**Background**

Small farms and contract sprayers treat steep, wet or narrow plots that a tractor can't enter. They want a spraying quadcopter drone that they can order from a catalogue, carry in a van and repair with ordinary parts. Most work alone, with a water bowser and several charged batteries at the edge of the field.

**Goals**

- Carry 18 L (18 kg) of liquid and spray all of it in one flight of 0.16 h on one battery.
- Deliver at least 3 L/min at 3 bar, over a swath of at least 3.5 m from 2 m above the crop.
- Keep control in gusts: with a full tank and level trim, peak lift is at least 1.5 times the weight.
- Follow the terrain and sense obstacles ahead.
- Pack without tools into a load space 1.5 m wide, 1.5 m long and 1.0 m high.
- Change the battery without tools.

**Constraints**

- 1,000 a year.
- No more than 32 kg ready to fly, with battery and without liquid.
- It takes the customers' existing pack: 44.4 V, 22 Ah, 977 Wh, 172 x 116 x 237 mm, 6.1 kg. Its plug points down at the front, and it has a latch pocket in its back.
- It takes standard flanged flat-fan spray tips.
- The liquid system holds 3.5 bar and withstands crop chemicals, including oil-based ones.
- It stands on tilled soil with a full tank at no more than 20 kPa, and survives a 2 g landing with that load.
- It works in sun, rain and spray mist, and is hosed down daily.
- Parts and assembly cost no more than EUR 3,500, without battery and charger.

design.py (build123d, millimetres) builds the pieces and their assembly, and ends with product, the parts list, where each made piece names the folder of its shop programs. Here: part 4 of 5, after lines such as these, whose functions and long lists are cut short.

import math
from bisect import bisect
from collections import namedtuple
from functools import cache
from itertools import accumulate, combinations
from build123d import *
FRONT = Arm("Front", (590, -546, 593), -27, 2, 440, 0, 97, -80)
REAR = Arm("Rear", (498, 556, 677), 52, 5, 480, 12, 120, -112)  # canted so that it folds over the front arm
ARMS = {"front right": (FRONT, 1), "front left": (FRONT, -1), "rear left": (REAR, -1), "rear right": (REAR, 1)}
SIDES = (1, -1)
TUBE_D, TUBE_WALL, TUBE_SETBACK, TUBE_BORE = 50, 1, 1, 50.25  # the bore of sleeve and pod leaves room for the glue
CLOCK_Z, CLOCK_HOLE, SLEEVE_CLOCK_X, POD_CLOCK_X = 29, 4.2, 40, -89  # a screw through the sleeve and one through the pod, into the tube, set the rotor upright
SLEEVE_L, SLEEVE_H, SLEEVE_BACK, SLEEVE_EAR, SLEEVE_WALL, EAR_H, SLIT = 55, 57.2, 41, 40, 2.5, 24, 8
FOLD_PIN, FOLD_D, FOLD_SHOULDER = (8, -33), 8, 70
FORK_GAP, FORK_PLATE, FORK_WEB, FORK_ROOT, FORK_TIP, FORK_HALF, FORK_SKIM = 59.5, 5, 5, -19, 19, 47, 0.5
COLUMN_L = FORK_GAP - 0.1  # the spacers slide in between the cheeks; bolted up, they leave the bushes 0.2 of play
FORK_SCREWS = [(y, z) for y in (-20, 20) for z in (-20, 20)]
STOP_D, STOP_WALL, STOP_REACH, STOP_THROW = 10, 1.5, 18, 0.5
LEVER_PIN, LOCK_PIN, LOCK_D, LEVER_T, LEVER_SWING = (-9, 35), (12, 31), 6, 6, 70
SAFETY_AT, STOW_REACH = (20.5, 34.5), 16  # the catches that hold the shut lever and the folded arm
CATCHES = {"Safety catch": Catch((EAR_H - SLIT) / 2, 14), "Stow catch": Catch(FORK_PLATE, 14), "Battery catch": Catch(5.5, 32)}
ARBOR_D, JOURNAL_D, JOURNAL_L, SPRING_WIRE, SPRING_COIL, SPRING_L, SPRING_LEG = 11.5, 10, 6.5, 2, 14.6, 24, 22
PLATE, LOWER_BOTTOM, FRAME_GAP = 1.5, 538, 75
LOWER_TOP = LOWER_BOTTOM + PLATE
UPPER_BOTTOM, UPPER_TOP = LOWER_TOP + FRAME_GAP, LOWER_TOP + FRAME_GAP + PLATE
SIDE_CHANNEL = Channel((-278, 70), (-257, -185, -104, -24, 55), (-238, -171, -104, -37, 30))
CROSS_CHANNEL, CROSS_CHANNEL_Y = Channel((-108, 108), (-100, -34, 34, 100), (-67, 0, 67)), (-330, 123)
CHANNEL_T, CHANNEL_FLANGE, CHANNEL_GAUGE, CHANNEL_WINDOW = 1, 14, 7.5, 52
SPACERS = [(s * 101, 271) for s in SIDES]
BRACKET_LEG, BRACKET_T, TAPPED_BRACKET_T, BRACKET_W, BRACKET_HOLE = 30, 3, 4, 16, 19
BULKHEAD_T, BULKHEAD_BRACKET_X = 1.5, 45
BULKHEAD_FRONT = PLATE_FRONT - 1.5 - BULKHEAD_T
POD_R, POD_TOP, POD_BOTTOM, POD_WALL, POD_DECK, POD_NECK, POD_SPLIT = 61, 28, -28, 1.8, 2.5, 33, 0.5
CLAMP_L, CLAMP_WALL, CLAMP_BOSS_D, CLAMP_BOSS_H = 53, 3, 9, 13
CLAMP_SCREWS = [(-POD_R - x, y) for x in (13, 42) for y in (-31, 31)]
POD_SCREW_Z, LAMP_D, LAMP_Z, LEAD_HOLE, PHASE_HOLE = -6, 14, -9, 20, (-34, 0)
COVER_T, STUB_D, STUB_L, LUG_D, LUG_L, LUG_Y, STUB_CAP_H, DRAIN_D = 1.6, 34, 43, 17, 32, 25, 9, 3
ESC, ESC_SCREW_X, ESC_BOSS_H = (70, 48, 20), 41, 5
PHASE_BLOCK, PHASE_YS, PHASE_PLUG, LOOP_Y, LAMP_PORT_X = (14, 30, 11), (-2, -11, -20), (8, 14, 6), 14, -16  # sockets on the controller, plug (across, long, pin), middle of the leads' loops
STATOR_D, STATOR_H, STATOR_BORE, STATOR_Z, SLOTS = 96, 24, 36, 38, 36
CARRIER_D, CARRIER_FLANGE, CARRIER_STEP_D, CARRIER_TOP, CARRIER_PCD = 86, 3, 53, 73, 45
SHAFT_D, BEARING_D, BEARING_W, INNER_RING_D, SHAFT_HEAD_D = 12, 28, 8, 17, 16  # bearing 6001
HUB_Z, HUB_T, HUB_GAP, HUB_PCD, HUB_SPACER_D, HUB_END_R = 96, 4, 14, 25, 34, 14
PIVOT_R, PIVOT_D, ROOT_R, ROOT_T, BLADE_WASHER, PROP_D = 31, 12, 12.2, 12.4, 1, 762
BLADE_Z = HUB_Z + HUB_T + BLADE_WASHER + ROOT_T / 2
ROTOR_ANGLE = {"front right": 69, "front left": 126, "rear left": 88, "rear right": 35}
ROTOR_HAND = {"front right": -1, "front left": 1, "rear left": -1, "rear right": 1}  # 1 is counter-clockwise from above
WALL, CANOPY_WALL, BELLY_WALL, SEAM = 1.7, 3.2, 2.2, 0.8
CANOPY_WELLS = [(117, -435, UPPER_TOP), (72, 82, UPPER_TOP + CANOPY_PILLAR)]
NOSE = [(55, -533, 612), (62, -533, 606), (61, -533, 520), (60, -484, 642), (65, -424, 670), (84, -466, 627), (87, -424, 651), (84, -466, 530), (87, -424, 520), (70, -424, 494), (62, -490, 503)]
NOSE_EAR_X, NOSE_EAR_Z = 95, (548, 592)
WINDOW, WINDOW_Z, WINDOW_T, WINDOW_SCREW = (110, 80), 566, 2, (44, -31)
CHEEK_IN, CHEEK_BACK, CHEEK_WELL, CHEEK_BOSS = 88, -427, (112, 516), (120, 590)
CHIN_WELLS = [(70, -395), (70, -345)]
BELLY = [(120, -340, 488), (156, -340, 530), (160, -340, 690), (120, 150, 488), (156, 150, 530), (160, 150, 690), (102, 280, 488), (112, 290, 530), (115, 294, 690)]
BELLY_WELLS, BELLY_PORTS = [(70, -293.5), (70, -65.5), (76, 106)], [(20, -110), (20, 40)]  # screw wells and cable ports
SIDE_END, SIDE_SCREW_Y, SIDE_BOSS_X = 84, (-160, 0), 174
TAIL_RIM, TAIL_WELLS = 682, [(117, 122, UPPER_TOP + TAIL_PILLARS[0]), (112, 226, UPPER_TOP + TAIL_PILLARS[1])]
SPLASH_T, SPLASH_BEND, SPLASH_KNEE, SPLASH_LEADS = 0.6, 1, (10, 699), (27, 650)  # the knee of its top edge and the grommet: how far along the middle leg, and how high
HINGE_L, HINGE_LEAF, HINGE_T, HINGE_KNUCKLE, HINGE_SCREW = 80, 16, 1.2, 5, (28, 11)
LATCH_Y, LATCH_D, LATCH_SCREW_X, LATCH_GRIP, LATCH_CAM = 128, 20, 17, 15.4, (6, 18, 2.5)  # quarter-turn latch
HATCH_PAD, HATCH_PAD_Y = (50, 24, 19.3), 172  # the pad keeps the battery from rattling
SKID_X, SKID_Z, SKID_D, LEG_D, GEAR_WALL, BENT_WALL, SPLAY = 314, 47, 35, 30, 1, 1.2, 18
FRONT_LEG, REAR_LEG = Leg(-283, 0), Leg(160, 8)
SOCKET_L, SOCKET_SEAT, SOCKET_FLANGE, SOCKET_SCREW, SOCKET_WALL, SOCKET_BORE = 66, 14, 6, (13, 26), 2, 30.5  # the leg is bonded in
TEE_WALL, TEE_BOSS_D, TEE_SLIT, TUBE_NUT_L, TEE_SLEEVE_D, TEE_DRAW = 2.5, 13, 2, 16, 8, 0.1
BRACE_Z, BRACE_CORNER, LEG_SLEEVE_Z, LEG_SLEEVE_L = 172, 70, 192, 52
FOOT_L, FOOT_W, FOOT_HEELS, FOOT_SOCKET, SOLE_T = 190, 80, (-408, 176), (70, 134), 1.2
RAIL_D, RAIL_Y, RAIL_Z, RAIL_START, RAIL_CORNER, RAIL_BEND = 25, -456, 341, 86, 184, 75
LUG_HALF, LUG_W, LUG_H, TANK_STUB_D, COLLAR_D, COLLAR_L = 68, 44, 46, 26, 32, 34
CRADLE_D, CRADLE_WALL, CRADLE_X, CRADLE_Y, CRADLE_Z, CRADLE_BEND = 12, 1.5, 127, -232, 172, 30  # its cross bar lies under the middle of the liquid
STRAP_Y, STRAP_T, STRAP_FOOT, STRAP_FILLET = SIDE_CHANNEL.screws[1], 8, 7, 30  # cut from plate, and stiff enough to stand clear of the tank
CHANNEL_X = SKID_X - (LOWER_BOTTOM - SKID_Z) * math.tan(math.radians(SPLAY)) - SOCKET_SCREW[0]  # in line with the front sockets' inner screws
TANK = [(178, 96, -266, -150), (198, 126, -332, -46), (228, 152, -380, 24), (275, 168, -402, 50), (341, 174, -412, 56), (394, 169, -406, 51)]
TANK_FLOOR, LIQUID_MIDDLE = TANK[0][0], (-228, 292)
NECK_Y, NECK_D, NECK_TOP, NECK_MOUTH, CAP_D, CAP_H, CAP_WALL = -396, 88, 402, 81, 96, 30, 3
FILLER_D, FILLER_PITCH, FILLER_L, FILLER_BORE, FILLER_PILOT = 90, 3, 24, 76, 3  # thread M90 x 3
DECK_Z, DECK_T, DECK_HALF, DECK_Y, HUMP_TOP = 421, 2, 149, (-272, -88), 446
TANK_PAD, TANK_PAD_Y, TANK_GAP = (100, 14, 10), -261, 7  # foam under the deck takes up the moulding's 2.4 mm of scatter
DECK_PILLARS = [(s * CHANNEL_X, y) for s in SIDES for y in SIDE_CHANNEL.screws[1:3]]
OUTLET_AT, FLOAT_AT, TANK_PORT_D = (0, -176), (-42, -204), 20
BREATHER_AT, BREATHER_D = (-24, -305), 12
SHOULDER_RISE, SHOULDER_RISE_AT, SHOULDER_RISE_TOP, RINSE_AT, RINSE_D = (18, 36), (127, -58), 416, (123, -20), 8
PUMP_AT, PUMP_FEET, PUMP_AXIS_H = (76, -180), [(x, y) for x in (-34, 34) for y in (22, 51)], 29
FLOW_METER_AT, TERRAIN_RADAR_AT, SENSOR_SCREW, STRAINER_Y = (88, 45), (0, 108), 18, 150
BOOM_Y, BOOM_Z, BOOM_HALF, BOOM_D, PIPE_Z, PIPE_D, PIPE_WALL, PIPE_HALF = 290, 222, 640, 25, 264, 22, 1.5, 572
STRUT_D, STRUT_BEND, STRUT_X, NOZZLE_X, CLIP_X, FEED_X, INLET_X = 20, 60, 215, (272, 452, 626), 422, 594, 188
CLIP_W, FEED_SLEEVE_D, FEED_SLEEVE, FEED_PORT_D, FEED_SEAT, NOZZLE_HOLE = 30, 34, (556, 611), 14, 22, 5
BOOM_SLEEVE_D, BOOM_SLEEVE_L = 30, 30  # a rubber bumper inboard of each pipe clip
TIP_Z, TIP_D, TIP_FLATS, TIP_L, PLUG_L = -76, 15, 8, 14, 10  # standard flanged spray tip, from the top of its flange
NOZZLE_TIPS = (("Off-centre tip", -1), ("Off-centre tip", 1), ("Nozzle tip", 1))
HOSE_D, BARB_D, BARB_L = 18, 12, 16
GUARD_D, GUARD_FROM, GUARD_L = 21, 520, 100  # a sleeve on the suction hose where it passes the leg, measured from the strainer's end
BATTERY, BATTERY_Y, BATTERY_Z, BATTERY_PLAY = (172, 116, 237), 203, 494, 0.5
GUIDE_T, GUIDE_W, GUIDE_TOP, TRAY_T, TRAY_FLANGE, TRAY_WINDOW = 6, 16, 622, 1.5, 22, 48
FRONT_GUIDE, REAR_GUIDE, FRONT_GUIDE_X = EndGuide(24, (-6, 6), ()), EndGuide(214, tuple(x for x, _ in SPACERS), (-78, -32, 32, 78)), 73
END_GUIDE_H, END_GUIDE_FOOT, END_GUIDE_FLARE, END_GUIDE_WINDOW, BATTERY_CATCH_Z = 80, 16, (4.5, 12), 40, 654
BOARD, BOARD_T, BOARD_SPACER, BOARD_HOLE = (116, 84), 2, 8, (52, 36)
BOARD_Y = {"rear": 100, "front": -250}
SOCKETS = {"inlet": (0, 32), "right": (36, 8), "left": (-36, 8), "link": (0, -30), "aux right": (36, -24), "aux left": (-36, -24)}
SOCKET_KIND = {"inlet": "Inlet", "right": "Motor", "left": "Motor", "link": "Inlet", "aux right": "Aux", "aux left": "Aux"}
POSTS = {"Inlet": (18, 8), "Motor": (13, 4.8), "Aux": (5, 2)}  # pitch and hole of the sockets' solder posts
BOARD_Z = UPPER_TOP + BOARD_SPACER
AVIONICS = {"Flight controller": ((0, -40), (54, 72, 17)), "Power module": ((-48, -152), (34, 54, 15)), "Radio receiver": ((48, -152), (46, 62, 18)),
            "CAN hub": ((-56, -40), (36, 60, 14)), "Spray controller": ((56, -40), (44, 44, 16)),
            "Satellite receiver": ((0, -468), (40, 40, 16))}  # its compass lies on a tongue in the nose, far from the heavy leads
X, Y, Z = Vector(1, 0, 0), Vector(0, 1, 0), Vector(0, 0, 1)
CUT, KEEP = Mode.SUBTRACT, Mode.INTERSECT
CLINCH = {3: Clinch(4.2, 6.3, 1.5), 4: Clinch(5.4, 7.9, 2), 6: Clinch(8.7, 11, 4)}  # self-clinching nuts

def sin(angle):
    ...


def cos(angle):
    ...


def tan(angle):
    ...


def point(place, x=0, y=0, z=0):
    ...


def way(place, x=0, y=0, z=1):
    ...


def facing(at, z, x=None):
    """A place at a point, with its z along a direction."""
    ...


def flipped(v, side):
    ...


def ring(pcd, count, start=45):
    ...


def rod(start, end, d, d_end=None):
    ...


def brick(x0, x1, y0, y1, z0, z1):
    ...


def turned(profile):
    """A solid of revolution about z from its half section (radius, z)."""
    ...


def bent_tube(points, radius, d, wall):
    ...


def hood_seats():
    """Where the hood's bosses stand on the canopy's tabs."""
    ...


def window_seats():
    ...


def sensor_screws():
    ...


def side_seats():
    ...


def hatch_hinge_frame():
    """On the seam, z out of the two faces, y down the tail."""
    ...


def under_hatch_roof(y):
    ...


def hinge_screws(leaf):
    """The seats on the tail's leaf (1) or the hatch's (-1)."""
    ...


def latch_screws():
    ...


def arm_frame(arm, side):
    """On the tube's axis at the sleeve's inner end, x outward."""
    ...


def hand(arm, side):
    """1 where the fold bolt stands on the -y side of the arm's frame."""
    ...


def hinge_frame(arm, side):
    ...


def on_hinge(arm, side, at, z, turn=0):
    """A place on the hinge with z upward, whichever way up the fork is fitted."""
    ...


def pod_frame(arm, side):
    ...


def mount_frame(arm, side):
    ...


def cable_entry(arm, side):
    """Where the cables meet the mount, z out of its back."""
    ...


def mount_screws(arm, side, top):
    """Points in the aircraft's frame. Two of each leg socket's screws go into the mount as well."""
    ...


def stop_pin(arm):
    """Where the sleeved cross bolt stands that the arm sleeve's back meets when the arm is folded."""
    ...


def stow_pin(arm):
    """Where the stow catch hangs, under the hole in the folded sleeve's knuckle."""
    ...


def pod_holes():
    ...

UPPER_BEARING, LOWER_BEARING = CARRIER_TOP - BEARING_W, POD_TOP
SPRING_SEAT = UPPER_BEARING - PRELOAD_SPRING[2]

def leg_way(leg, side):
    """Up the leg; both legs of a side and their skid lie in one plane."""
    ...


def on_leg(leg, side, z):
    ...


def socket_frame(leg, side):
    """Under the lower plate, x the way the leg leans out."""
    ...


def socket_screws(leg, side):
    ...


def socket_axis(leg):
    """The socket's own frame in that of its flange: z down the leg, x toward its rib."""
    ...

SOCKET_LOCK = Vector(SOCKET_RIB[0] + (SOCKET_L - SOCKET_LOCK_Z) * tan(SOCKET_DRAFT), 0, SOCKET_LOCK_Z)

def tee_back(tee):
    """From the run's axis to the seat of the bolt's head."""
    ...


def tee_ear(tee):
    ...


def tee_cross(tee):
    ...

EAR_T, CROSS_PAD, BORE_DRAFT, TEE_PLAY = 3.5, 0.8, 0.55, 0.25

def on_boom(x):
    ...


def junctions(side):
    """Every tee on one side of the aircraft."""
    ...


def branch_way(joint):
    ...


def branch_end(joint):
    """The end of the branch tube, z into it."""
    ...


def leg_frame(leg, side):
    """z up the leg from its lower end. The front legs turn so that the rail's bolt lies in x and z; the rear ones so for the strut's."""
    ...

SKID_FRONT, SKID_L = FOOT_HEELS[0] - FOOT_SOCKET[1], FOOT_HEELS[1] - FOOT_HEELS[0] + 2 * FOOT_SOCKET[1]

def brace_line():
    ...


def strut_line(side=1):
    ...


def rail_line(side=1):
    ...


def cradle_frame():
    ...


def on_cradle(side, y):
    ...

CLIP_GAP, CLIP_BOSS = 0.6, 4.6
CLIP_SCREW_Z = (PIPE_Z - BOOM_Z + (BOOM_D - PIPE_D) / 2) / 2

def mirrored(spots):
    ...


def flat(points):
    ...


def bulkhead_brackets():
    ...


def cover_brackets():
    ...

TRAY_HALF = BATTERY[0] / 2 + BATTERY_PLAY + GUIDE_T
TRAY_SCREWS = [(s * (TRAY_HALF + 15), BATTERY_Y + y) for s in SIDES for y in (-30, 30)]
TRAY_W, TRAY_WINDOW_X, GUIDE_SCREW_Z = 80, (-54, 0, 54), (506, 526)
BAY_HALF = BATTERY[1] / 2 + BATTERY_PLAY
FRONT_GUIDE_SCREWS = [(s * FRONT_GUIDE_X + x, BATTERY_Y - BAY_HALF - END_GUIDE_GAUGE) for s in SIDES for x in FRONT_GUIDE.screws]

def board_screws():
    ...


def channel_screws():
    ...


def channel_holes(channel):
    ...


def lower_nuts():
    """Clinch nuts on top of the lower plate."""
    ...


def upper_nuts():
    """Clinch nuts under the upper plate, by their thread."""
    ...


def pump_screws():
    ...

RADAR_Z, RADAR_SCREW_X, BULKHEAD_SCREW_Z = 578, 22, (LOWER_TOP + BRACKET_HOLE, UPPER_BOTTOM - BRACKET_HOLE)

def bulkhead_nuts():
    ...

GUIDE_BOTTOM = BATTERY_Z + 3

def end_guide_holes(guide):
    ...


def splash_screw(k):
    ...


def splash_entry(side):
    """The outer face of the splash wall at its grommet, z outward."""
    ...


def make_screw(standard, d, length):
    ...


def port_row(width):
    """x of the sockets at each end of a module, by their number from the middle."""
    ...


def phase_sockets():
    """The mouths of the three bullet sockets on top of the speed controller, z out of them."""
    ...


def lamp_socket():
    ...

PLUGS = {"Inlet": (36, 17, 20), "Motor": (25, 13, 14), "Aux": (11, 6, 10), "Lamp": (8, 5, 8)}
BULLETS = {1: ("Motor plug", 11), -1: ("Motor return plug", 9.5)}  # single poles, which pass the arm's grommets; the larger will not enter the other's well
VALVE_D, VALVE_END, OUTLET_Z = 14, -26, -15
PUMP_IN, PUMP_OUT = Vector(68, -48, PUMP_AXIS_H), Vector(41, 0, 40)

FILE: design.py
def make_feed_sleeve():
    """A saddle on the boom (along z) with a tapped port and a flat seat, toward +y."""
    length, r, port = FEED_SLEEVE[1] - FEED_SLEEVE[0], FEED_SLEEVE_D / 2, FEED_X - FEED_SLEEVE[0]
    with BuildPart() as saddle:
        add([turned([(0, 0), (r - 3, 0), (r - 1.5, 3), (r - 1.5, 22), (r, 24), (r, length - 1), (r - 1, length), (0, length)]), rod((0, 0, port), (0, FEED_SEAT, port), 21)])
        add([rod((0, 0, 0), (0, 0, length), BOOM_D), rod((0, 0, port), (0, FEED_SEAT, port), 8), rod((0, FEED_SEAT - 8, port), (0, FEED_SEAT, port), FEED_PORT_D)], mode=CUT)
    return saddle.part


FEED_DROP = BOOM_Z + FEED_SEAT - PIPE_Z


def make_feed_elbow():
    """At the pipe's axis over the feed sleeve; the pipe comes from -x into its push-fit socket."""
    end, down = PIPE_HALF - FEED_X, FEED_DROP
    with BuildPart() as elbow:
        add(bent_tube([(end, 0, 0), (0, 0, 0), (0, 0, down)], 13, 21, 6.5))
        add([rod((end - 24, 0, 0), (end + 5, 0, 0), PIPE_D + 8), rod((0, 0, down), (0, 0, down - 7), FEED_PORT_D)])
        add([rod((end - 24, 0, 0), (end, 0, 0), PIPE_D), rod((end, 0, 0), (end + 6, 0, 0), 8), rod((0, 0, down), (0, 0, down - 7), 8)], mode=CUT)
    return elbow.part


def make_inlet_saddle():
    with BuildPart() as saddle:
        add([rod((-14, 0, 0), (14, 0, 0), PIPE_D + 9), rod((0, 0, 0), (0, 0, 22), 18), rod((0, 0, 0), (0, 0, 40), 12)])
        add([rod((-14, 0, 0), (14, 0, 0), PIPE_D), rod((0, 0, 0), (0, 0, 40), 8)], mode=CUT)
    return saddle.part


@cache
def hose_lines():
    """Each hose: a barb's tip, the way it points and how far the hose runs straight on; the corners on the way; the other barb."""
    barb = lambda place, at, outward, run: (point(place, *at), way(place, *outward), run)
    outlet, strainer, pump = Pos(*OUTLET_AT, TANK_FLOOR), strainer_frame(), Pos(*PUMP_AT, DECK_Z + DECK_T)
    meter = Pos(*FLOW_METER_AT, BELLY[0][2] - 15)
    return {"Drain hose": [barb(outlet, (0, 30, OUTLET_Z), Y, 50), barb(strainer, (0, -44, -25), -Y, 60)],
            "Suction hose": [barb(strainer, (34, 12, -25), X, 84), (236, 44, 104), (232, -92, 130), (222, -208, 320), barb(pump, PUMP_IN, X, 82)],
            "Pump hose": [barb(pump, PUMP_OUT, Y, 96), barb(meter, (0, -48, 0), -Y, 26)],
            "Boom hose": [barb(meter, (0, 48, 0), Y, 36), (150, 236, 430), barb(Pos(INLET_X, BOOM_Y, PIPE_Z), (0, 0, 40), Z, 56)]}


def strainer_frame():
    return Pos(on_cradle(1, STRAINER_Y)) * Rot(cradle_frame().orientation.X, 0, 0)


def hose_route(name):
    """Its corners, and at each the widest bend that the runs on both sides leave room for; none is under 75, and whether the lined hose takes that is to be tested."""
    (start, out, first), *between, (end, back, last) = hose_lines()[name]
    points = [start, start + out * first, *map(Vector, between), end + back * last, end]
    runs = [b - a for a, b in zip(points, points[1:])]
    setbacks = [0, *(tan(a.get_angle(b) / 2) for a, b in zip(runs, runs[1:])), 0]
    widest = [0.96 * run.length / (a + b) for run, a, b in zip(runs, setbacks, setbacks[1:])]
    return [start - out * BARB_L, *points[1:-1], end - back * BARB_L], [min(pair) for pair in zip(widest, widest[1:])]


@cache
def make_hose(name):
    return bent_tube(*hose_route(name), HOSE_D, (HOSE_D - BARB_D) / 2)


def make_hose_guard():
    points, radii = hose_route("Suction hose")
    route = FilletPolyline(*points, radius=radii).wire()
    path = route.trim(GUARD_FROM / route.length, (GUARD_FROM + GUARD_L) / route.length)
    with BuildPart() as guard:
        with BuildSketch(Plane(path @ 0, z_dir=path % 0)):
            Circle(GUARD_D / 2)
            Circle(HOSE_D / 2 - 0.1, mode=CUT)
        sweep(path=path)
    return guard.part


def make_hose_clip():
    with BuildPart() as clip:
        add([rod((0, 0, -3.5), (0, 0, 3.5), HOSE_D + 1.2), brick(-3, 3, 0, HOSE_D / 2 + 2.5, -3.5, 3.5)])
        add(rod((0, 0, -4), (0, 0, 4), HOSE_D), mode=CUT)
    return clip.part


# ======== Assembly: where each copy lies, what it moves with, and the order in which it goes on
PLACES, BODIES, JOINS, CABLES, NAMED, SLIDES = {}, {"frame": []}, [], [], {}, {}
HERE = Location()
# standard, diameter, length
SCREWS = {"Frame screw, thread lock": ("ISO4762", 4, 8), "Socket screw, thread lock": ("ISO4762", 4, 12), "Deck screw, thread lock": ("ISO7380", 4, 10), "Cover screw, nylon patch lock": ("ISO7380", 4, 8), "Short screw, thread lock": ("ISO7380", 4, 6), "Fork screw, thread lock": ("ISO4762", 5, 12),
          "Board screw, nylon patch lock": ("ISO7380", 3, 6), "Pod screw, thread lock": ("ISO7380", 3, 8), "Boss screw": ("TAPPING", 2.9, 9.5), "Clamp screw": ("ISO4762", 4, 20), "Pod clamp screw, thread lock": ("ISO4762", 4, 25),
          "Cross screw": ("ISO4762", 4, 35), "Cradle screw": ("ISO4762", 4, 25), "Tee bolt, thread lock": ("ISO7380", 6, 50), "Skid bolt, thread lock": ("ISO7380", 6, 60),
          "Hinge bolt": ("ISO4762", 6, 80), "Shaft screw, thread lock": ("ISO7380", 6, 12), "Hub screw, thread lock": ("ISO4762", 4, 30), "Blade bolt": ("ISO7380", 5, 30),
          "Hatch screw": ("ISO7380", 3, 8), "Strap screw, thread lock": ("ISO7380", 4, 16)}


class Steps(list):
    """An order of assembly; what it places moves with its body unless another is named."""

    def __init__(self, moves_with="frame"):
        super().__init__()
        self.moves_with = moves_with

    def fit(self, name, at, moves_with=None):
        PLACES.setdefault(name, []).append(at)
        copy = f"{name}-{len(PLACES[name])}"
        BODIES.setdefault(moves_with or self.moves_with, []).append(copy)
        return copy

    def put(self, copies, come, travel):
        self.append({"put": copies, "from": [round(v, 5) for v in Vector(come).normalized()], "travel": travel} if self else {"put": copies})

    def by_way_of(self, *moves):
        """Gives the last step several straight moves, from its place outward."""
        self[-1] = {"put": self[-1]["put"], "path": [[round(v, 3) for v in move] for move in moves]}

    def add(self, name, at, come=None, travel=40, join=None, moves_with=None):
        copy = self.fit(name, at, moves_with)
        self.put([copy], way(at) if come is None else come, travel)
        if join:
            JOINS.append([copy, *join])
        return copy

    def screw(self, name, at, moves_with=None):
        return self.add(name, at, travel=SCREWS[name][2] + 3, moves_with=moves_with)

    def bolt(self, name, at, grip, moves_with=None):
        """A screw and its lock nut."""
        copy = self.screw(name, at, moves_with)
        self.add(f"Nut M{SCREWS[name][1]}", at * Pos(0, 0, -grip) * Rot(180, 0, 0), travel=SCREWS[name][2] - grip + 1, moves_with=moves_with)
        return copy

    def clinch(self, sheet, at, size=4):
        self.add(f"Clinch nut M{size}", at, travel=5, join=(sheet, "press"))

    def catch(self, name, at, joint, on="frame"):
        """A spring latch pin and its lock nut; the pin is a body of its own, on the slide of that name."""
        self.add("Catch lock nut", at, travel=6, moves_with=on)
        parts = [self.fit(name, at, on), self.fit(f"{name} pin", at, joint)]
        self.put(parts, way(at), 16 + CATCHES[name].barrel * (name == "Battery catch"))
        SLIDES[joint] = (on, at, parts)

    def group(self, name, steps, come, travel):
        self.append({"group": name, "steps": steps})
        self.put([f"@{name}"], come, travel)


def copies(name, piece):
    return [at * piece for at in PLACES[name]]


def screws(name):
    return copies(name, make_screw(*SCREWS[name]))


def up(x, y, z):
    return Pos(x, y, z)


def down(x, y, z):
    return Pos(x, y, z) * Rot(180, 0, 0)


def side_name(side):
    return "right" if side > 0 else "left"


def build_channel(order, name, channel, at):
    """Every hole has a clinch nut, but the one over a tank strap has a nut bar, which glue keeps in place until the pillar's stud clamps it."""
    steps = Steps()
    web = steps.add(name, at)
    seats = [at * facing(hole.at + hole.along * CHANNEL_T, hole.along) for hole in channel_holes(channel)]
    over_strap = lambda seat: round(seat.position.Y) == STRAP_Y and way(seat).Z > 0
    for seat in sorted(seats, key=over_strap):
        if over_strap(seat):
            steps.add("Nut bar", Pos(seat.position), travel=5, join=(web, "glue"))
        else:
            steps.clinch(web, seat)
    order.group(web.lower(), steps, Z, 20)


def build_frame(order):
    lower = order.add("Lower plate", up(0, 0, LOWER_BOTTOM))
    for x, y in lower_nuts():
        order.clinch(lower, up(x, y, LOWER_TOP))
    for x, y in SPACERS:
        order.clinch(lower, down(x, y, LOWER_BOTTOM))
        order.add("Frame spacer", up(x, y, LOWER_TOP), travel=10)
    for name, (arm, side) in ARMS.items():
        order.add(f"{name.capitalize()} mount", mount_frame(arm, side), travel=20)
        for p in mount_screws(arm, side, False):
            order.screw("Frame screw, thread lock", down(p.X, p.Y, LOWER_BOTTOM))
    for side in SIDES:
        build_channel(order, "Side channel", SIDE_CHANNEL, Pos(side * (CHANNEL_X - CHANNEL_GAUGE), sum(SIDE_CHANNEL.ends) / 2, LOWER_TOP if side > 0 else UPPER_BOTTOM) * Rot(0, 90 - 90 * side, 0))
    for y in CROSS_CHANNEL_Y:
        build_channel(order, "Cross channel", CROSS_CHANNEL, Pos(0, y + CHANNEL_GAUGE, LOWER_TOP) * Rot(0, 0, -90))
    for x, y in channel_screws():
        if y not in SIDE_CHANNEL.screws[:3]:  # the leg socket's screw and the deck's pillars take these
            order.screw("Short screw, thread lock", down(x, y, LOWER_BOTTOM))
    tray = Steps()
    NAMED["tray"] = tray.add("Battery tray", up(0, BATTERY_Y, 0))
    for side in SIDES:
        guide = Steps()
        bar = guide.add("Battery guide", Pos(side * (TRAY_HALF - GUIDE_T / 2), BATTERY_Y, GUIDE_BOTTOM) * Rot(0, 0, 90 - 90 * side))
        for z in GUIDE_SCREW_Z:
            guide.add("Guide insert", facing((side * TRAY_HALF, BATTERY_Y, z), X * side), travel=8, join=(bar, "press"))  # melted in
        tray.group(bar.lower(), guide, Z, 50)
        for z in GUIDE_SCREW_Z:
            tray.screw("Short screw, thread lock", facing((side * (TRAY_HALF + TRAY_T), BATTERY_Y, z), X * side))
    order.group("battery tray", tray, -Z, 100)
    for x, y in TRAY_SCREWS:
        order.screw("Short screw, thread lock", down(x, y, LOWER_BOTTOM - TRAY_T))
    for side in SIDES:
        for leg, name in ((FRONT_LEG, "Front leg socket"), (REAR_LEG, "Rear leg socket")):
            NAMED[leg, side] = order.add(name, socket_frame(leg, side) * socket_axis(leg), -Z, 20)
            for p in socket_screws(leg, side):
                order.screw("Socket screw, thread lock", down(p.X, p.Y, LOWER_BOTTOM - SOCKET_FLANGE))
    upper = Steps()
    NAMED["upper"] = upper.add("Upper plate", up(0, 0, UPPER_BOTTOM))
    for size, spots in upper_nuts().items():
        for x, y in spots:
            upper.clinch(NAMED["upper"], down(x, y, UPPER_BOTTOM), size)
    order.group("upper plate", upper, Z, 70)
    for x, y in flat(p for arm, side in ARMS.values() for p in mount_screws(arm, side, True)):
        order.screw("Frame screw, thread lock", up(x, y, UPPER_TOP))
    for side in SIDES:
        order.add("Front battery guide", Pos(side * FRONT_GUIDE_X, BATTERY_Y - BAY_HALF, UPPER_TOP) * Rot(0, 0, -90), travel=10)
    rear, at = Steps(), Pos(0, BATTERY_Y + BAY_HALF, UPPER_TOP) * Rot(0, 0, 90)
    rear.clinch(rear.add("Rear battery guide", at), at * facing(end_guide_holes(REAR_GUIDE)[0].at, X), 6)
    order.group("rear battery guide", rear, Z, 10)
    for x, y in SPACERS:
        order.screw("Frame screw, thread lock", up(x, y, UPPER_TOP + TRAY_T))
    for x, y in FRONT_GUIDE_SCREWS:
        order.screw("Short screw, thread lock", up(x, y, UPPER_TOP + TRAY_T))
    for x, y in channel_screws():
        order.screw("Short screw, thread lock", up(x, y, UPPER_TOP))
    for name, (arm, side) in ARMS.items():
        order.add("Cable grommet", cable_entry(arm, side), travel=8, join=(f"{name.capitalize()} mount-1", "press"))
    for side in SIDES:
        steps = Steps()
        wall = steps.add(f"{side_name(side).capitalize()} splash wall", HERE)
        steps.add("Small grommet", splash_entry(side), travel=8, join=(wall, "press"))
        order.group(f"{side_name(side)} splash wall", steps, Z, 60)
        for k, screw in ((1, "Cover screw, nylon patch lock"), (2, "Short screw, thread lock")):
            order.screw(screw, Pos(flipped((*splash_screw(k), UPPER_TOP + SPLASH_T), side)))
    for name, (arm, side) in ARMS.items():
        hinge = hinge_frame(arm, side)
        NAMED["fork", name] = order.add(f"{arm.name} fork", hinge, way(hinge, 1, 0, 0), 30)
        for y, z in FORK_SCREWS:
            order.screw("Fork screw, thread lock", hinge * facing((FORK_ROOT, y, z), X))
        order.add("Cable grommet", hinge * facing((FORK_ROOT, 0, 0), X), travel=8, join=(NAMED["fork", name], "press"))
    for x, y in cover_brackets():
        side = math.copysign(1, x)
        order.add("Cover bracket", facing((side * SIDE_BOSS_X, y, UPPER_TOP), Y * side, X * -side), Z, 10)
        order.screw("Cover screw, nylon patch lock", up(x, y, UPPER_TOP + BRACKET_T))
    for side in SIDES:
        order.add(f"{side_name(side).capitalize()} side cover", HERE, X * side, 80)
        for seat in side_seats():
            order.screw("Boss screw", facing(flipped(seat - X * BRACKET_T, side), X * -side))


def build_nose(order):
    nose, front = Steps(), BULKHEAD_FRONT
    bulkhead = nose.add("Bulkhead", Pos(0, front + BULKHEAD_T, 0) * Rot(90, 0, 0))
    for x, z in bulkhead_nuts():
        nose.clinch(bulkhead, facing((x, front + BULKHEAD_T, z), Y))
    for x, _ in bulkhead_brackets():
        for rise, z, screw_z in zip(SIDES, (LOWER_TOP, UPPER_BOTTOM), BULKHEAD_SCREW_Z):
            nose.add("Bulkhead bracket", facing((x, front + BULKHEAD_T, z), X * rise, Y), Y, 10)
            nose.screw("Cover screw, nylon patch lock", facing((x, front, screw_z), -Y))
    nose.add("Forward radar", facing((0, front, RADAR_Z), -Y, X), travel=10)
    for side in SIDES:
        nose.screw("Cover screw, nylon patch lock", facing((side * RADAR_SCREW_X, front + BULKHEAD_T, RADAR_Z), Y))
    shell = nose.add("Nose", HERE, -Y, 80)
    pane = Steps()
    window = pane.add("Radar window", facing((0, NOSE[0][1], WINDOW_Z), -Y, X), join=(shell, "glue"))
    pane.add("Camera", facing((0, NOSE[0][1], WINDOW_Z - 24), Y, X), travel=10, join=(window, "glue"))
    nose.group("window", pane, -Y, 30)
    for seat in window_seats():
        nose.screw("Boss screw", facing(seat - Y * WINDOW_T, -Y))
    for side in SIDES:
        for z in NOSE_EAR_Z:
            nose.screw("Cover screw, nylon patch lock", facing((side * NOSE_EAR_X, front - WALL, z), -Y))
        nose.add(f"{side_name(side).capitalize()} cheek", HERE, -Y, 130)
        nose.screw("Cover screw, nylon patch lock", facing((side * CHEEK_WELL[0], front - WALL, CHEEK_WELL[1]), -Y))
        nose.screw("Boss screw", facing((side * CHEEK_BOSS[0], front + BULKHEAD_T, CHEEK_BOSS[1]), Y))
    order.add("Satellite receiver", up(*AVIONICS["Satellite receiver"][0], UPPER_TOP), travel=25, join=(NAMED["upper"], "glue"))  # on a foam adhesive pad, which is left out
    order.group("nose", nose, -Y, 90)
    for x, y in bulkhead_brackets():
        order.screw("Cover screw, nylon patch lock", up(x, y, UPPER_TOP))
        order.screw("Cover screw, nylon patch lock", down(x, y, LOWER_BOTTOM))


def socket_at(board, name):
    return Vector(SOCKETS[name][0], BOARD_Y[board] + SOCKETS[name][1], BOARD_Z + BOARD_T)


PLUGGED = {"rear": ("right", "left", "link", "aux right", "aux left"), "front": ("inlet", "right", "left")}


def build_electrics(order):
    for x, y in board_screws():
        order.add("Board damper" if y > 0 else "Board spacer", up(x, y, UPPER_TOP), travel=10)  # the rear board floats by 1 mm, and follows the battery's plug
    for board, y in BOARD_Y.items():
        steps = Steps()
        bare = steps.add("Power board", up(0, y, BOARD_Z))
        for name, kind in SOCKET_KIND.items():
            NAMED[board, name] = steps.add(f"{kind} socket", Pos(socket_at(board, name)), travel=10, join=(bare, "solder"))
        order.group(f"{board} power board", steps, Z, 30)
    for x, y in board_screws():
        order.screw("Board screw, nylon patch lock", up(x, y, BOARD_Z + BOARD_T))
    for board, names in PLUGGED.items():
        for name, kind in SOCKET_KIND.items():
            mouth = socket_at(board, name) + Z * PLUGS[kind][2]
            if kind == "Motor":
                plugs = [(plug, mouth + X * (pole * POSTS[kind][0] / 2)) for pole, (plug, _) in BULLETS.items()]
            else:
                plugs = [(f"{kind} plug" if name in names else f"{kind} cap", mouth)] * ((board, name) != ("rear", "inlet"))
            for plug, at in plugs:
                order.add(plug, Pos(at), travel=15, join=(NAMED[board, name], "press"))  # plugged in by hand
    for name, (at, _) in AVIONICS.items():
        if name not in PLACES:
            order.add(name, up(*at, UPPER_TOP), travel=25, join=(NAMED["upper"], "glue"))  # on foam adhesive pads, which are left out

def build_underside(order):
    order.add("Chin", HERE, -Z, 160)
    belly, floor = Steps(), BELLY[0][2]
    tub = belly.add("Belly", HERE)
    for x, y in BELLY_PORTS:
        belly.add("Small grommet", up(x, y, floor + BELLY_WALL), travel=8, join=(tub, "press"))
    belly.add("Flow meter", down(*FLOW_METER_AT, floor) * Rot(0, 0, 90), travel=10)
    belly.add("Terrain radar", down(*TERRAIN_RADAR_AT, floor), travel=10)
    for x, y in sensor_screws():
        belly.screw("Cover screw, nylon patch lock", up(x, y, floor + BELLY_WALL))
    order.group("belly", belly, -Z, 230)
    for x, y in mirrored(CHIN_WELLS + BELLY_WELLS):
        order.screw("Cover screw, nylon patch lock", down(x, y, LOWER_BOTTOM - WALL))
    for x, y in DECK_PILLARS:
        order.add("Deck pillar", down(x, y, LOWER_BOTTOM), travel=70)
    deck, top = Steps(), DECK_Z + DECK_T
    plate = deck.add("Tank deck", up(0, 0, DECK_Z))
    for x, y in pump_screws():
        deck.clinch(plate, down(x, y, DECK_Z))
    deck.add("Tank pad", down(0, TANK_PAD_Y, DECK_Z), travel=15, join=(plate, "glue"))
    deck.put([deck.fit("Pump", up(*PUMP_AT, top)), deck.fit("Pump rotor", up(*PUMP_AT, top), "pump rotor")], Z, 20)
    for x, y in pump_screws():
        deck.screw("Cover screw, nylon patch lock", up(x, y, top + 3.5))
    order.group("tank deck", deck, -Z, 80)
    for side in SIDES:
        order.add("Tank strap", Pos(0, STRAP_Y, 0) * Rot(0, 0, 90 - 90 * side), -Z, 10)
    for x, y in DECK_PILLARS:
        order.screw("Strap screw, thread lock" if y == STRAP_Y else "Deck screw, thread lock", down(x, y, DECK_Z - STRAP_FOOT * (y == STRAP_Y)))


def bolt_tee(order, name, joint):
    seat, on_skid = facing(joint.frame.position - branch_way(joint) * tee_back(joint.tee), -branch_way(joint)), "skid" in name
    order.add(f"{name} sleeve" if on_skid else "Leg tee sleeve", seat * Pos(0, 0, -TEE_DRAW) * Rot(180, 0, 0), way(seat), 50)
    order.screw("Skid bolt, thread lock" if on_skid else "Tee bolt, thread lock", seat)


def tube_nut(steps, name, tube_copy, joint):
    steps.add(name, branch_end(joint), -branch_way(joint), 20, (tube_copy, "glue"))


def build_tank(order):
    steps = Steps()
    tank = steps.add("Tank", HERE)
    cock = [steps.fit("Tank outlet", up(*OUTLET_AT, TANK_FLOOR)), steps.fit("Outlet plug", up(*OUTLET_AT, TANK_FLOOR), "outlet plug")]
    steps.put(cock, -Z, 10)
    JOINS.append([cock[0], tank, "weld"])  # spin weld
    grommet = steps.add("Tank grommet", down(*FLOAT_AT, TANK_FLOOR), travel=10, join=(tank, "press"))
    steps.add("Float switch", up(*FLOAT_AT, TANK_FLOOR), -Z, 50, (grommet, "press"))
    steps.add("Breather", up(*BREATHER_AT, HUMP_TOP), Z, 12, (tank, "press"))
    steps.add("Rinse plug", up(*RINSE_AT, TANK[-1][0]), Z, 10, (tank, "press"))
    steps.add("Filler neck", up(0, NECK_Y, NECK_TOP), travel=10, join=(tank, "weld"))
    lid, rim = Steps(), up(0, NECK_Y, NECK_TOP + FILLER_L)
    cap = lid.add("Tank cap", rim)
    lid.add("Cap gasket", rim, -Z, 30, (cap, "snap"))
    steps.group("tank cap", lid, Z, 30)
    for side in SIDES:
        joint, rail = junctions(side)["Rail tee"], Steps()
        collar = facing((side * (LUG_HALF + 0.5), RAIL_Y, RAIL_Z), X * side, Y * side)
        steps.add("Rail collar", collar, travel=25)
        bar = rail.add("Rail", rail_line(side)[0])
        tube_nut(rail, "Tube nut 25", bar, joint)
        NAMED["Rail tee", side] = rail.add("Leg tee", joint.frame, -branch_way(joint), 30, (bar, "glue"))
        steps.group(f"{side_name(side)} rail", rail, X * side, 30)
        steps.add("Set screw, thread lock", collar * facing((0, -RAIL_D / 2 - 4, COLLAR_L - 8), -Y), travel=8)
    order.group("tank", steps, -Y, 700)


def build_gear(order):
    """Epoxy is run into the leg sockets and into each bolted tee, round both its tubes, and takes up the play; the M6 bolts are tightened to 5 N m before it sets."""
    for side in SIDES:
        joints = junctions(side)
        for leg, name in ((FRONT_LEG, "Front"), (REAR_LEG, "Rear")):
            rise, steps = leg_way(leg, side), Steps()
            if leg is REAR_LEG and side < 0:
                brace = Steps()
                bar = NAMED["brace"] = brace.add("Brace", brace_line()[0])
                for end in ("Front", "Rear"):
                    tube_nut(brace, "Tube nut 25", bar, joints[f"{end} brace tee"])
                NAMED["Rear brace tee", side] = brace.add("Leg tee", joints["Rear brace tee"].frame, -branch_way(joints["Rear brace tee"]), 30, (bar, "glue"))
                NAMED["Strut tee", side] = brace.add("Strut tee", joints["Strut tee"].frame, rise, 20)
                order.group("brace", brace, Y, 30)
            tube_copy = steps.add(f"{name} leg", leg_frame(leg, side))
            tube_nut(steps, "Tube nut 30", tube_copy, joints[f"{name} skid tee"])
            if leg is REAR_LEG and side > 0:
                NAMED["Strut tee", side] = steps.add("Strut tee", joints["Strut tee"].frame, -rise, 200)
            if leg is FRONT_LEG and side < 0:
                NAMED["Front brace tee", side] = steps.add("Leg tee", joints["Front brace tee"].frame, -rise, 150)
            if side > 0:
                middle = on_leg(leg, side, LEG_SLEEVE_Z if leg is FRONT_LEG else BRACE_Z + 5)
                steps.add("Leg sleeve", facing(middle - rise * (LEG_SLEEVE_L / 2), rise), -rise, 180, (tube_copy, "glue"))
            order.group(f"{name.lower()} {side_name(side)} leg", steps, -rise, 400)
            order.screw("Frame screw, thread lock", socket_frame(leg, side) * socket_axis(leg) * facing(SOCKET_LOCK + X * 0.03, X))
            JOINS.append([NAMED[leg, side], tube_copy, "glue"])
            for tee in ("Rail tee", "Front brace tee") if leg is FRONT_LEG else ("Strut tee", "Rear brace tee"):
                if (tee, side) in NAMED:
                    JOINS.append([NAMED[tee, side], tube_copy, "glue"])
            NAMED[f"{name} skid tee", side] = order.add(f"{name} skid tee", joints[f"{name} skid tee"].frame, -rise, 45, (tube_copy, "glue"))
        if side < 0:
            JOINS.append([NAMED["Front brace tee", side], NAMED["brace"], "glue"])
        for name in ("Rail tee", "Front brace tee", "Rear brace tee")[:1 if side > 0 else 3]:
            bolt_tee(order, name, joints[name])
        rail_tee = joints["Rail tee"].frame
        outward = way(rail_tee) * math.copysign(1, side * way(rail_tee).X)
        order.screw("Boss screw", facing(rail_tee.position + outward * (LEG_D / 2 + TEE_WALL + CROSS_PAD), outward))
        skid = order.add("Skid", facing((side * SKID_X, SKID_FRONT, SKID_Z), Y, leg_way(FRONT_LEG, side)), -Y, 800)
        for name in ("Front skid tee", "Rear skid tee"):
            JOINS.append([NAMED[name, side], skid, "glue"])
            bolt_tee(order, name, joints[name])
        for heel, toward in zip(FOOT_HEELS, (-1, 1)):
            at, steps = Pos(side * SKID_X, heel, 0) * Rot(0, 0, 90 - 90 * toward), Steps()
            foot = steps.add("Foot", at, join=(skid, "press"))
            steps.add("Sole", at, -Z, 40, (foot, "glue"))
            order.group(foot.lower(), steps, Y * toward, 145)


def clamp_tee(steps, name, joint, cross_screw):
    copy, top = steps.add(name, joint.frame, -branch_way(joint), 35), joint.tee.branch / 2 + TEE_WALL + CROSS_PAD
    steps.bolt(cross_screw, upward(joint, tee_cross(joint.tee), top), 2 * top)
    return copy


def upward(joint, at, height):
    rise = way(joint.frame) * math.copysign(1, way(joint.frame).Z)
    return facing(point(joint.frame, *at) + rise * height, rise)


def fit_nozzle(order, boom, side, k):
    x, (tip, throw), cap = NOZZLE_X[k], NOZZLE_TIPS[k], Steps()
    at = Pos(on_boom(side * x))
    nozzle = order.add("Nozzle body", at, X * side, BOOM_HALF - x + 30, (boom, "clamp"))  # its hinged clamp is drawn as a closed ring
    name = cap.add("Nozzle cap", at, join=(nozzle, "snap"))
    cap.add(tip, at * Pos(0, 0, TIP_Z) * Rot(0, 0, 90 - 90 * side * throw), Z, 30)
    cap.add("Nozzle gasket", at * Pos(0, 0, TIP_Z), Z, 16)
    order.group(name.lower(), cap, -Z, 14)
    order[-1]["turn"] = {"at": at.position, "axis": Z, "angle": 90}


def build_boom(order):
    cradle, clamps = Steps(), []
    bow = cradle.add("Cradle", cradle_frame())
    cradle.add("Strainer", strainer_frame(), way(cradle_frame(), 0, 1, 0), 180, (bow, "clamp"))
    for side in SIDES:
        clamps.append((clamp_tee(cradle, "Cradle tee", junctions(side)["Cradle tee"], "Cradle screw"), junctions(side)["Cradle tee"]))
    order.group("cradle", cradle, -Z, 60)
    for side in SIDES:
        order.bolt("Cradle screw", facing(on_cradle(side, STRAP_Y) + X * (side * (CRADLE_D / 2 + STRAP_FOOT)), X * side), CRADLE_D + STRAP_FOOT)
        joints, strut = junctions(side), Steps()
        bar = strut.add("Boom strut", strut_line(side)[0], join=(NAMED["Strut tee", side], "glue"))
        tube_nut(strut, "Tube nut 20", bar, joints["Strut tee"])
        clamps.append((clamp_tee(strut, "Boom tee", joints["Boom tee"], "Cross screw"), joints["Boom tee"]))
        order.group(f"{side_name(side)} strut", strut, branch_way(joints["Strut tee"]), 30)
        bolt_tee(order, "Strut tee", joints["Strut tee"])
    boom = order.add("Boom", facing(on_boom(-BOOM_HALF), X, Y), X, 900)
    for copy, joint in clamps:
        order.bolt("Clamp screw", upward(joint, tee_ear(joint.tee), TEE_SLIT / 2 + EAR_T), TEE_SLIT + 2 * EAR_T)
        JOINS.append([copy, boom, "clamp"])
    pipe = Steps()
    feed = pipe.add("Feed pipe", facing((-PIPE_HALF, BOOM_Y, PIPE_Z), X, Y))
    pipe.add("Inlet saddle", up(INLET_X, BOOM_Y, PIPE_Z), X, 420, (feed, "clamp"))  # its hinged clamp is drawn as a closed ring
    for side in SIDES:
        fit_nozzle(order, boom, side, 0)
        order.add("Boom sleeve", facing(on_boom(side * (CLIP_X - CLIP_W / 2 - BOOM_SLEEVE_L - 0.5)), X * side), travel=BOOM_HALF - CLIP_X + 70, join=(boom, "press"))
        fit_nozzle(order, boom, side, 1)
    for side in SIDES:
        end = Steps()
        end.add("Feed sleeve", facing(on_boom(side * FEED_SLEEVE[0]), X * side, Y * side), join=(boom, "clamp"))  # its hinged clamp is drawn as a closed ring
        end.add("Feed elbow", Pos(side * FEED_X, BOOM_Y, PIPE_Z) * Rot(0, 0, 90 - 90 * side), Z, 10, (feed, "press"))
        order.group(f"{side_name(side)} feed elbow", end, X * side, 100)
        if side > 0:
            order.group("feed pipe", pipe, -X, 30)
        fit_nozzle(order, boom, side, 2)
        order.add("End plug", facing(on_boom(side * BOOM_HALF), X * side), travel=14, join=(boom, "glue"))
        order.add("Flush screw", facing(on_boom(side * (BOOM_HALF + PLUG_L)), X * side), travel=10)
    for side in SIDES:
        halves = [order.add("Pipe clip", facing(on_boom(side * CLIP_X), Y * s, X * -s), travel=20) for s in SIDES]
        order.bolt("Clamp screw", facing(on_boom(side * CLIP_X) + Vector(0, -CLIP_BOSS, CLIP_SCREW_Z), -Y), 2 * CLIP_BOSS)
        JOINS.append([halves[0], boom, "clamp"])


def build_hoses(order):
    fittings = [("Tank outlet", "Strainer"), ("Strainer", "Pump"), ("Pump", "Flow meter"), ("Flow meter", "Inlet saddle")]
    for (name, (start, *_, end)), barbs in zip(hose_lines().items(), fittings):
        hose = order.fit(name, HERE)
        order.append({"put": [hose], "in_place": "threaded"})  # bent by hand and pushed over its barbs, whose ridges are left out
        for (tip, outward, _), barb in zip((start, end), barbs):
            clip = order.fit("Hose clip", facing(tip - outward * (BARB_L / 2), outward))
            order.append({"put": [clip], "in_place": "opened"})  # slid along the hose beforehand, and its ear pinched here
            JOINS.extend([[hose, f"{barb}-1", "press"], [clip, hose, "clamp"]])
    guard = order.fit("Hose guard", HERE)
    order.append({"put": [guard], "in_place": "opened"})  # its slit is left out
    JOINS.append([guard, "Suction hose-1", "press"])


def bearing(steps, at, come, rotor):
    rings = [steps.fit("Bearing outer ring", at), steps.fit("Bearing inner ring", at, rotor)]
    steps.put(rings, come, 15)
    return rings


def build_pod(name):
    """Pod, motor and speed controller."""
    pod, link, rotor = pod_frame(*ARMS[name]), f"{name} arm", f"{name} rotor"
    at = lambda x=0, y=0, z=0: pod * Pos(x, y, z)
    under = lambda x, y, z: pod * down(x, y, z)
    rise, motor, bell, steps, cover = way(pod), Steps(link), Steps(rotor), Steps(link), Steps(link)
    carrier = motor.add("Stator carrier", pod)
    motor.add("Phase grommet", under(*PHASE_HOLE, POD_TOP), travel=8, join=(carrier, "press"))
    motor.add("Preload spring", at(z=SPRING_SEAT), travel=15)
    upper = bearing(motor, at(z=UPPER_BEARING), rise, rotor)
    stator = motor.add("Stator", pod, join=(carrier, "glue"))
    cap = bell.add("Bell", hub_frame(name))
    yoke = bell.add("Magnet yoke", pod, -rise, 10, (cap, "glue"))
    shaft = bell.add("Motor shaft", pod, travel=70, join=(cap, "press"))
    motor.group(f"{name} bell", bell, rise, 50)
    motor.add("Bearing spacer", at(z=LOWER_BEARING + BEARING_W), -rise, 40, moves_with=rotor)
    lower = bearing(motor, at(z=LOWER_BEARING), -rise, rotor)
    JOINS.extend([[lower[0], carrier, "press"], [lower[1], shaft, "press"], [upper[1], shaft, "press"]])
    motor.add("Thrust washer", at(z=POD_TOP - 3), -rise, 10, moves_with=rotor)
    motor.screw("Shaft screw, thread lock", under(0, 0, POD_TOP - 3), rotor)
    NAMED["motor", name] = [stator, yoke]
    housing = NAMED["pod", name] = steps.add("Pod", pod)
    steps.group(f"{name} motor", motor, rise, 20)
    for x, y in ring(CARRIER_PCD, 4):
        steps.screw("Socket screw, thread lock", under(x, y, POD_TOP - POD_DECK))
    steps.add("Lamp", pod * facing((POD_R, 0, LAMP_Z), X), travel=15, join=(housing, "glue"))
    steps.add("Small grommet", pod * facing((-POD_R, 0, 0), -X), travel=8, join=(housing, "press"))
    lid = cover.add("Pod cover", pod)
    esc = cover.add("Speed controller", at(z=POD_BOTTOM), travel=30)  # bedded on the cover in heat paste
    for s in SIDES:
        cover.screw("Pod screw, thread lock", at(s * ESC_SCREW_X, 0, POD_BOTTOM + ESC_BOSS_H + 2))
    for plug, socket in [*(("Phase plug", mouth) for mouth in phase_sockets()), ("Lamp plug", lamp_socket())]:
        cover.add(plug, at(z=POD_BOTTOM) * socket, travel=10, join=(esc, "press"))  # plugged in by hand while the cover hangs on its leads
    cover.add("Stub cap", at(z=POD_BOTTOM - COVER_T - STUB_L), -rise, 12, (lid, "press"))
    steps.group(f"{name} pod cover", cover, -rise, 35)
    for hole in pod_holes()[2:4]:
        steps.screw("Pod screw, thread lock", pod * facing(hole.at, -hole.along))
    return steps


def build_arm(order, name):
    """Epoxy holds the carbon tube in sleeve and pod, and takes up the play.
    The pod's clamp closes on its pads before the epoxy sets, so its four screws cannot squeeze the tube, even under a plain key."""
    arm, side = ARMS[name]
    hinge, pod, steps, lever = hinge_frame(arm, side), pod_frame(arm, side), build_pod(name), f"{name} lever"
    out, aside, outer = way(hinge, 1, 0, 0), way(hinge, 0, 1, 0), FORK_GAP / 2 + FORK_PLATE
    carbon = steps.add(f"{arm.name} arm tube", arm_frame(arm, side) * facing((TUBE_SETBACK, 0, 0), X, Z), -out, 60)
    steps.add("Tube bushing", arm_frame(arm, side) * facing((TUBE_SETBACK, 0, 0), X), -out, 15, (carbon, "press"))
    steps.screw("Short screw, thread lock", pod * Pos(POD_CLOCK_X, 0, CLOCK_Z))
    steps.add("Clamp cap", pod * Rot(180, 0, 0), travel=30)
    for x, y in CLAMP_SCREWS:
        steps.screw("Pod clamp screw, thread lock", pod * down(x, y, -CLAMP_BOSS_H))
    sleeve = NAMED["sleeve", name] = steps.add("Arm sleeve", hinge, -out, 60, (carbon, "glue"))
    JOINS.append([NAMED["pod", name], carbon, "glue"])
    steps.screw("Short screw, thread lock", on_hinge(arm, side, (SLEEVE_CLOCK_X, 0), CLOCK_Z))
    NAMED["lock pin", name] = steps.add("Lock pin", hinge * Pos(*LOCK_PIN, -EAR_H / 2), join=(sleeve, "press"))
    for at in (up(*FOLD_PIN, SLEEVE_H / 2), down(*FOLD_PIN, -SLEEVE_H / 2)):
        steps.add("Fold bush", hinge * at, travel=15, join=(sleeve, "press"))
    order.group(f"{name} arm", steps, out, 40)
    order.add("Fold bolt", on_hinge(arm, side, FOLD_PIN, outer), travel=FOLD_SHOULDER + 14)
    order.add("Fold washer", on_hinge(arm, side, FOLD_PIN, outer - FOLD_SHOULDER, 180), travel=12)  # on the bolt's shoulder, so that the nut cannot pinch the fork
    order.add("Nut M6", on_hinge(arm, side, FOLD_PIN, outer - FOLD_SHOULDER - 1.6, 180), travel=11)
    NAMED["stop", name] = order.add("Stop sleeve", hinge * Pos(*stop_pin(arm), -COLUMN_L / 2), -aside, 30)
    order.bolt("Hinge bolt", on_hinge(arm, side, stop_pin(arm), outer), 2 * outer)
    pivot, latch = hinge * Pos(*LEVER_PIN), Steps()
    NAMED["stop bush", name] = order.add("Stop bush", pivot * Pos(0, STOP_THROW, -COLUMN_L / 2), aside, 30)
    latch.add("Spring arbor", pivot * Pos(0, 0, -JOURNAL_L / 2))
    NAMED["lever", name] = latch.add("Lock lever", pivot * Pos(0, 0, -LEVER_T / 2), -way(pivot), 10, moves_with=lever)
    NAMED["spring", name] = latch.add("Lock spring", pivot, way(pivot), 40)
    order.group(f"{name} latch", latch, aside, 30)
    order.by_way_of(way(hinge, 0.64, 3.4, 0), aside * 30)  # the hook slides onto its pin
    order.bolt("Hinge bolt", on_hinge(arm, side, LEVER_PIN, outer), 2 * outer)
    order.catch("Safety catch", on_hinge(arm, side, SAFETY_AT, EAR_H / 2) * Rot(0, 0, 90 - 90 * hand(arm, side)), f"{name} safety", f"{name} arm")
    order.catch("Stow catch", on_hinge(arm, side, stow_pin(arm), -outer) * Rot(0, 0, 90 - 90 * hand(arm, side) - hand(arm, side) * arm.fold) * Rot(0, 180, 0), f"{name} stow")


def hub_frame(name):
    return pod_frame(*ARMS[name]) * Rot(0, 0, ROTOR_ANGLE[name])


def build_propeller(order, name):
    hub, steps, low = hub_frame(name), Steps(f"{name} rotor"), HUB_Z + HUB_T
    top = low + HUB_GAP + HUB_T
    steps.add("Hub plate", hub * Pos(0, 0, HUB_Z))
    NAMED["spacer", name] = steps.add("Hub spacer", hub * Pos(0, 0, low), travel=5)
    pivots = [hub * Rot(0, 0, 180 * k) * Pos(PIVOT_R, 0, 0) for k in range(2)]
    for k, at in enumerate(pivots, 1):
        steps.add("Blade sleeve", at * Pos(0, 0, low), travel=20)
        steps.add("Blade washer", at * Pos(0, 0, low), travel=20)
        blade = steps.add("Blade CCW" if ROTOR_HAND[name] > 0 else "Blade CW", at * Pos(0, 0, BLADE_Z), travel=20, moves_with=f"{name} blade {k}")
        NAMED["blade", name, k] = (blade, steps.add("Wave washer", at * Pos(0, 0, BLADE_Z + ROOT_T / 2 + 0.05), travel=10), at)
    steps.add("Hub plate", hub * Pos(0, 0, top - HUB_T), travel=10)
    for at in pivots:
        steps.bolt("Blade bolt", at * Pos(0, 0, top), top - HUB_Z)
    order.group(f"{name} propeller", steps, way(hub), 20)
    for x, y in ring(HUB_PCD, 4):
        order.screw("Hub screw, thread lock", hub * Pos(x, y, top), f"{name} rotor")


def build_tail():
    """The tail cover with the hatch on its hinge."""
    tail, hatch, hinge, latch = Steps(), Steps("hatch"), hatch_hinge_frame(), under_hatch_roof(LATCH_Y)
    tail.add("Tail cover", HERE)
    lid = hatch.add("Battery hatch", HERE)
    hatch.add("Hatch pad", under_hatch_roof(HATCH_PAD_Y) * Rot(180, 0, 0), travel=30, join=(lid, "glue"))
    hatch.put([hatch.fit("Hinge tail leaf", hinge, "frame"), hatch.fit("Hinge hatch leaf", hinge)], way(hinge), 10)
    for at in hinge_screws(-1):
        hatch.bolt("Hatch screw", at, HINGE_T + WALL)
    tail.group("hatch", hatch, Z, 40)
    for at in hinge_screws(1):
        tail.bolt("Hatch screw", at, HINGE_T + WALL)
    tail.put([tail.fit("Hatch latch", latch, "hatch"), tail.fit("Latch wing", latch, "hatch latch")], -way(latch), 40)
    for at in latch_screws():
        tail.bolt("Hatch screw", at, HINGE_T + WALL, "hatch")
    return tail


def build_top(order):
    for name, (x, y, _) in (("Canopy pillar", CANOPY_WELLS[1]), *zip(("Front tail pillar", "Rear tail pillar"), TAIL_WELLS)):
        for side in SIDES:
            order.add(name, up(side * x, y, UPPER_TOP), travel=10)
    order.add("Battery", up(0, BATTERY_Y, BATTERY_Z), travel=280, moves_with="battery")
    order.catch("Battery catch", facing((0, BATTERY_Y + BAY_HALF + TRAY_T + CLINCH[6].height, BATTERY_CATCH_Z), Y, -X), "battery catch")
    order.group("tail", build_tail(), Z, 100)
    for x, y, z in TAIL_WELLS:
        for side in SIDES:
            order.screw("Cover screw, nylon patch lock", up(side * x, y, z + WALL))
    canopy = Steps()
    canopy.add("Canopy", HERE)
    canopy.add("Hood", HERE, Z, 40)
    for seat in hood_seats():
        canopy.screw("Boss screw", down(*(seat - Z * 2)))
    order.group("canopy", canopy, Z, 160)
    for x, y, z in CANOPY_WELLS:
        for side in SIDES:
            order.screw("Cover screw, nylon patch lock", up(side * x, y, z + WALL))


def build():
    order = Steps()
    build_frame(order)
    for name in ARMS:
        build_arm(order, name)
    for stage in (build_nose, build_electrics, build_underside, build_tank, build_gear, build_boom, build_hoses, build_top):
        stage(order)
    for name in ARMS:
        build_propeller(order, name)
    return order


# ======== Cables
RED_LEAD, BLACK_LEAD, SIGNAL_LEAD = "#b3261e rubber", "black rubber", "#4a4c50 rubber"
SLACK = (17, 120, 2)  # radius, pitch and turns of the leads in an arm tube


def cable(d, finish, *through):
    """Points are (body, place, direction), or (place, direction) on the frame."""
    points = [p if len(p) == 3 else ("frame", *p) for p in through]
    CABLES.append({"d": d, "finish": finish, "through": [[on, [round(v, 2) for v in Vector(at)], [round(v, 3) for v in Vector(to).normalized()]] for on, at, to in points]})


def plug_top(board, name, pole=0):
    kind = SOCKET_KIND[name]
    width, _, height = PLUGS[kind]
    return socket_at(board, name) + Vector(pole * (POSTS[kind][0] / 2 if kind == "Motor" else width / 4), 0, 2 * height)


def port(module, end, k):
    """The mouth of one of the sockets at a module's front (-1) or rear (1) end."""
    (x, y), (width, length, _) = AVIONICS[module]
    return Vector(x + port_row(width)[k], y + end * (length / 2 + 3), UPPER_TOP + 7)


def through_arm(name, y, z, drop):
    """From behind the mount through fork, sleeve and tube down to the speed controller; y and z place a lead in the bundle.
    The leads share a braided sleeve across the fold, and two open turns in the tube pay out what the fold takes."""
    arm, side = ARMS[name]
    root, link = arm_frame(arm, side), f"{name} arm"
    out, on_axis = way(root, 1, 0, 0), lambda x, down_by=0: point(root, x, y, z - down_by)
    start, (radius, pitch, turns) = math.degrees(math.atan2(z, y)), SLACK
    coil = [(link, point(root, 70 + pitch * k / 4, radius * cos(a), radius * sin(a)), way(root, pitch / math.tau, -radius * sin(a), radius * cos(a))) for k in range(4 * turns + 1) for a in [start + 45 + 90 * k]]
    entry = cable_entry(arm, side)
    in_bundle = lambda at: at + way(root, 0, y, z)
    walls = [(in_bundle(point(splash_entry(side), z=-1)), out - Z * 0.35)] * (arm is REAR)
    return [*walls, (in_bundle(point(entry, z=7 if arm is FRONT else 0)), -way(entry)), (on_axis(FORK_ROOT - 2), out), (link, on_axis(24), out), *coil, (link, on_axis(arm.length - POD_R - 8), out), (link, on_axis(arm.length - POD_R + 2), out),
            (link, on_axis(arm.length - ESC[0] / 2, drop), out)]


def wire_arm(name):
    arm, side = ARMS[name]
    board, link, pod = arm.name.lower(), f"{name} arm", pod_frame(arm, side)
    for pole in SIDES:
        start = plug_top(board, side_name(side), pole)
        if arm is FRONT:
            route = [(start + Vector(side * 21, -6 + side * pole * 4, 23), (side, -0.3, 0)), ((side * 79 + pole * 3, -256 + side * pole * 3, 650), -Z), ((side * 79 + pole * 3, -258 + side * pole * 3, 612), (0, -0.2, -1))]
        else:
            route = [(start + Vector(side * 24, -11 - side * pole * 4, 24), (side, -0.4, 0)), ((side * 128 + pole * 2, 88 - side * pole * 4, 660), (side, 0.6, -0.2))]
        cable(5, BLACK_LEAD, (start, Z), *route, *through_arm(name, -3.4 * pole, -2.5, 11))
    if arm is FRONT:
        route = [(port("Flight controller", -1, side), -Y), ((side * 16, -98, 616), (0, -1, -1)), ((side * 22, -140, 600), (0, -1, -0.15)), ((side * 40, -262, 588), (side * 0.6, -1, 0))]
    else:
        route = [(port("Flight controller", 1, side), Y), ((side * 60, 40, 627), (side, 0.4, 0)), ((side * 124, 76, 654), (side, 0.8, 0.2))]
    cable(3, SIGNAL_LEAD, *route, *through_arm(name, 0, 4, 14.5))
    in_pod = lambda at, to: (link, point(pod, *at), way(pod, *to))
    # The motor's and the lamp's leads lie in loops over the controller: the cover comes down 70 mm before a plug has to be drawn
    for mouth, (x, y), finish in zip(phase_sockets(), ring(5.8, 3, -90), ("#d9b310 rubber", RED_LEAD, "#1f4fa0 rubber")):
        start = point(mouth, z=PHASE_PLUG[1]) + Z * POD_BOTTOM
        r, hole = LOOP_Y - start.Y, Vector(PHASE_HOLE) + Vector(x, y)
        cable(5, finish, in_pod(start, X), in_pod((start.X + r, LOOP_Y, start.Z + 2), (0, 1, 0.1)), in_pod((start.X, LOOP_Y + r, start.Z + 4), -X),
              in_pod(hole + Vector(8 + 4 * x - 2 * y, 19, 3), (0.2 * y - 0.6 - 0.2 * x, -1, 0.1)), in_pod(hole + Z * (POD_TOP - 4), Z), in_pod(hole + Z * (STATOR_Z - 4), Z))
    start = point(lamp_socket(), z=PLUGS["Lamp"][2]) + Z * POD_BOTTOM
    cable(2.5, SIGNAL_LEAD, in_pod(start, -Y), in_pod(start + Vector(-9, -10, 1), -X), in_pod(start + Vector(-19, -2, 10), (0, 0.6, 1)), in_pod((-22, -30, 10), X), in_pod((24, -34, 4), (1, 0, -0.3)),
          in_pod((40, -12, LAMP_Z), Y), in_pod((POD_R - 12, 0, LAMP_Z), X))
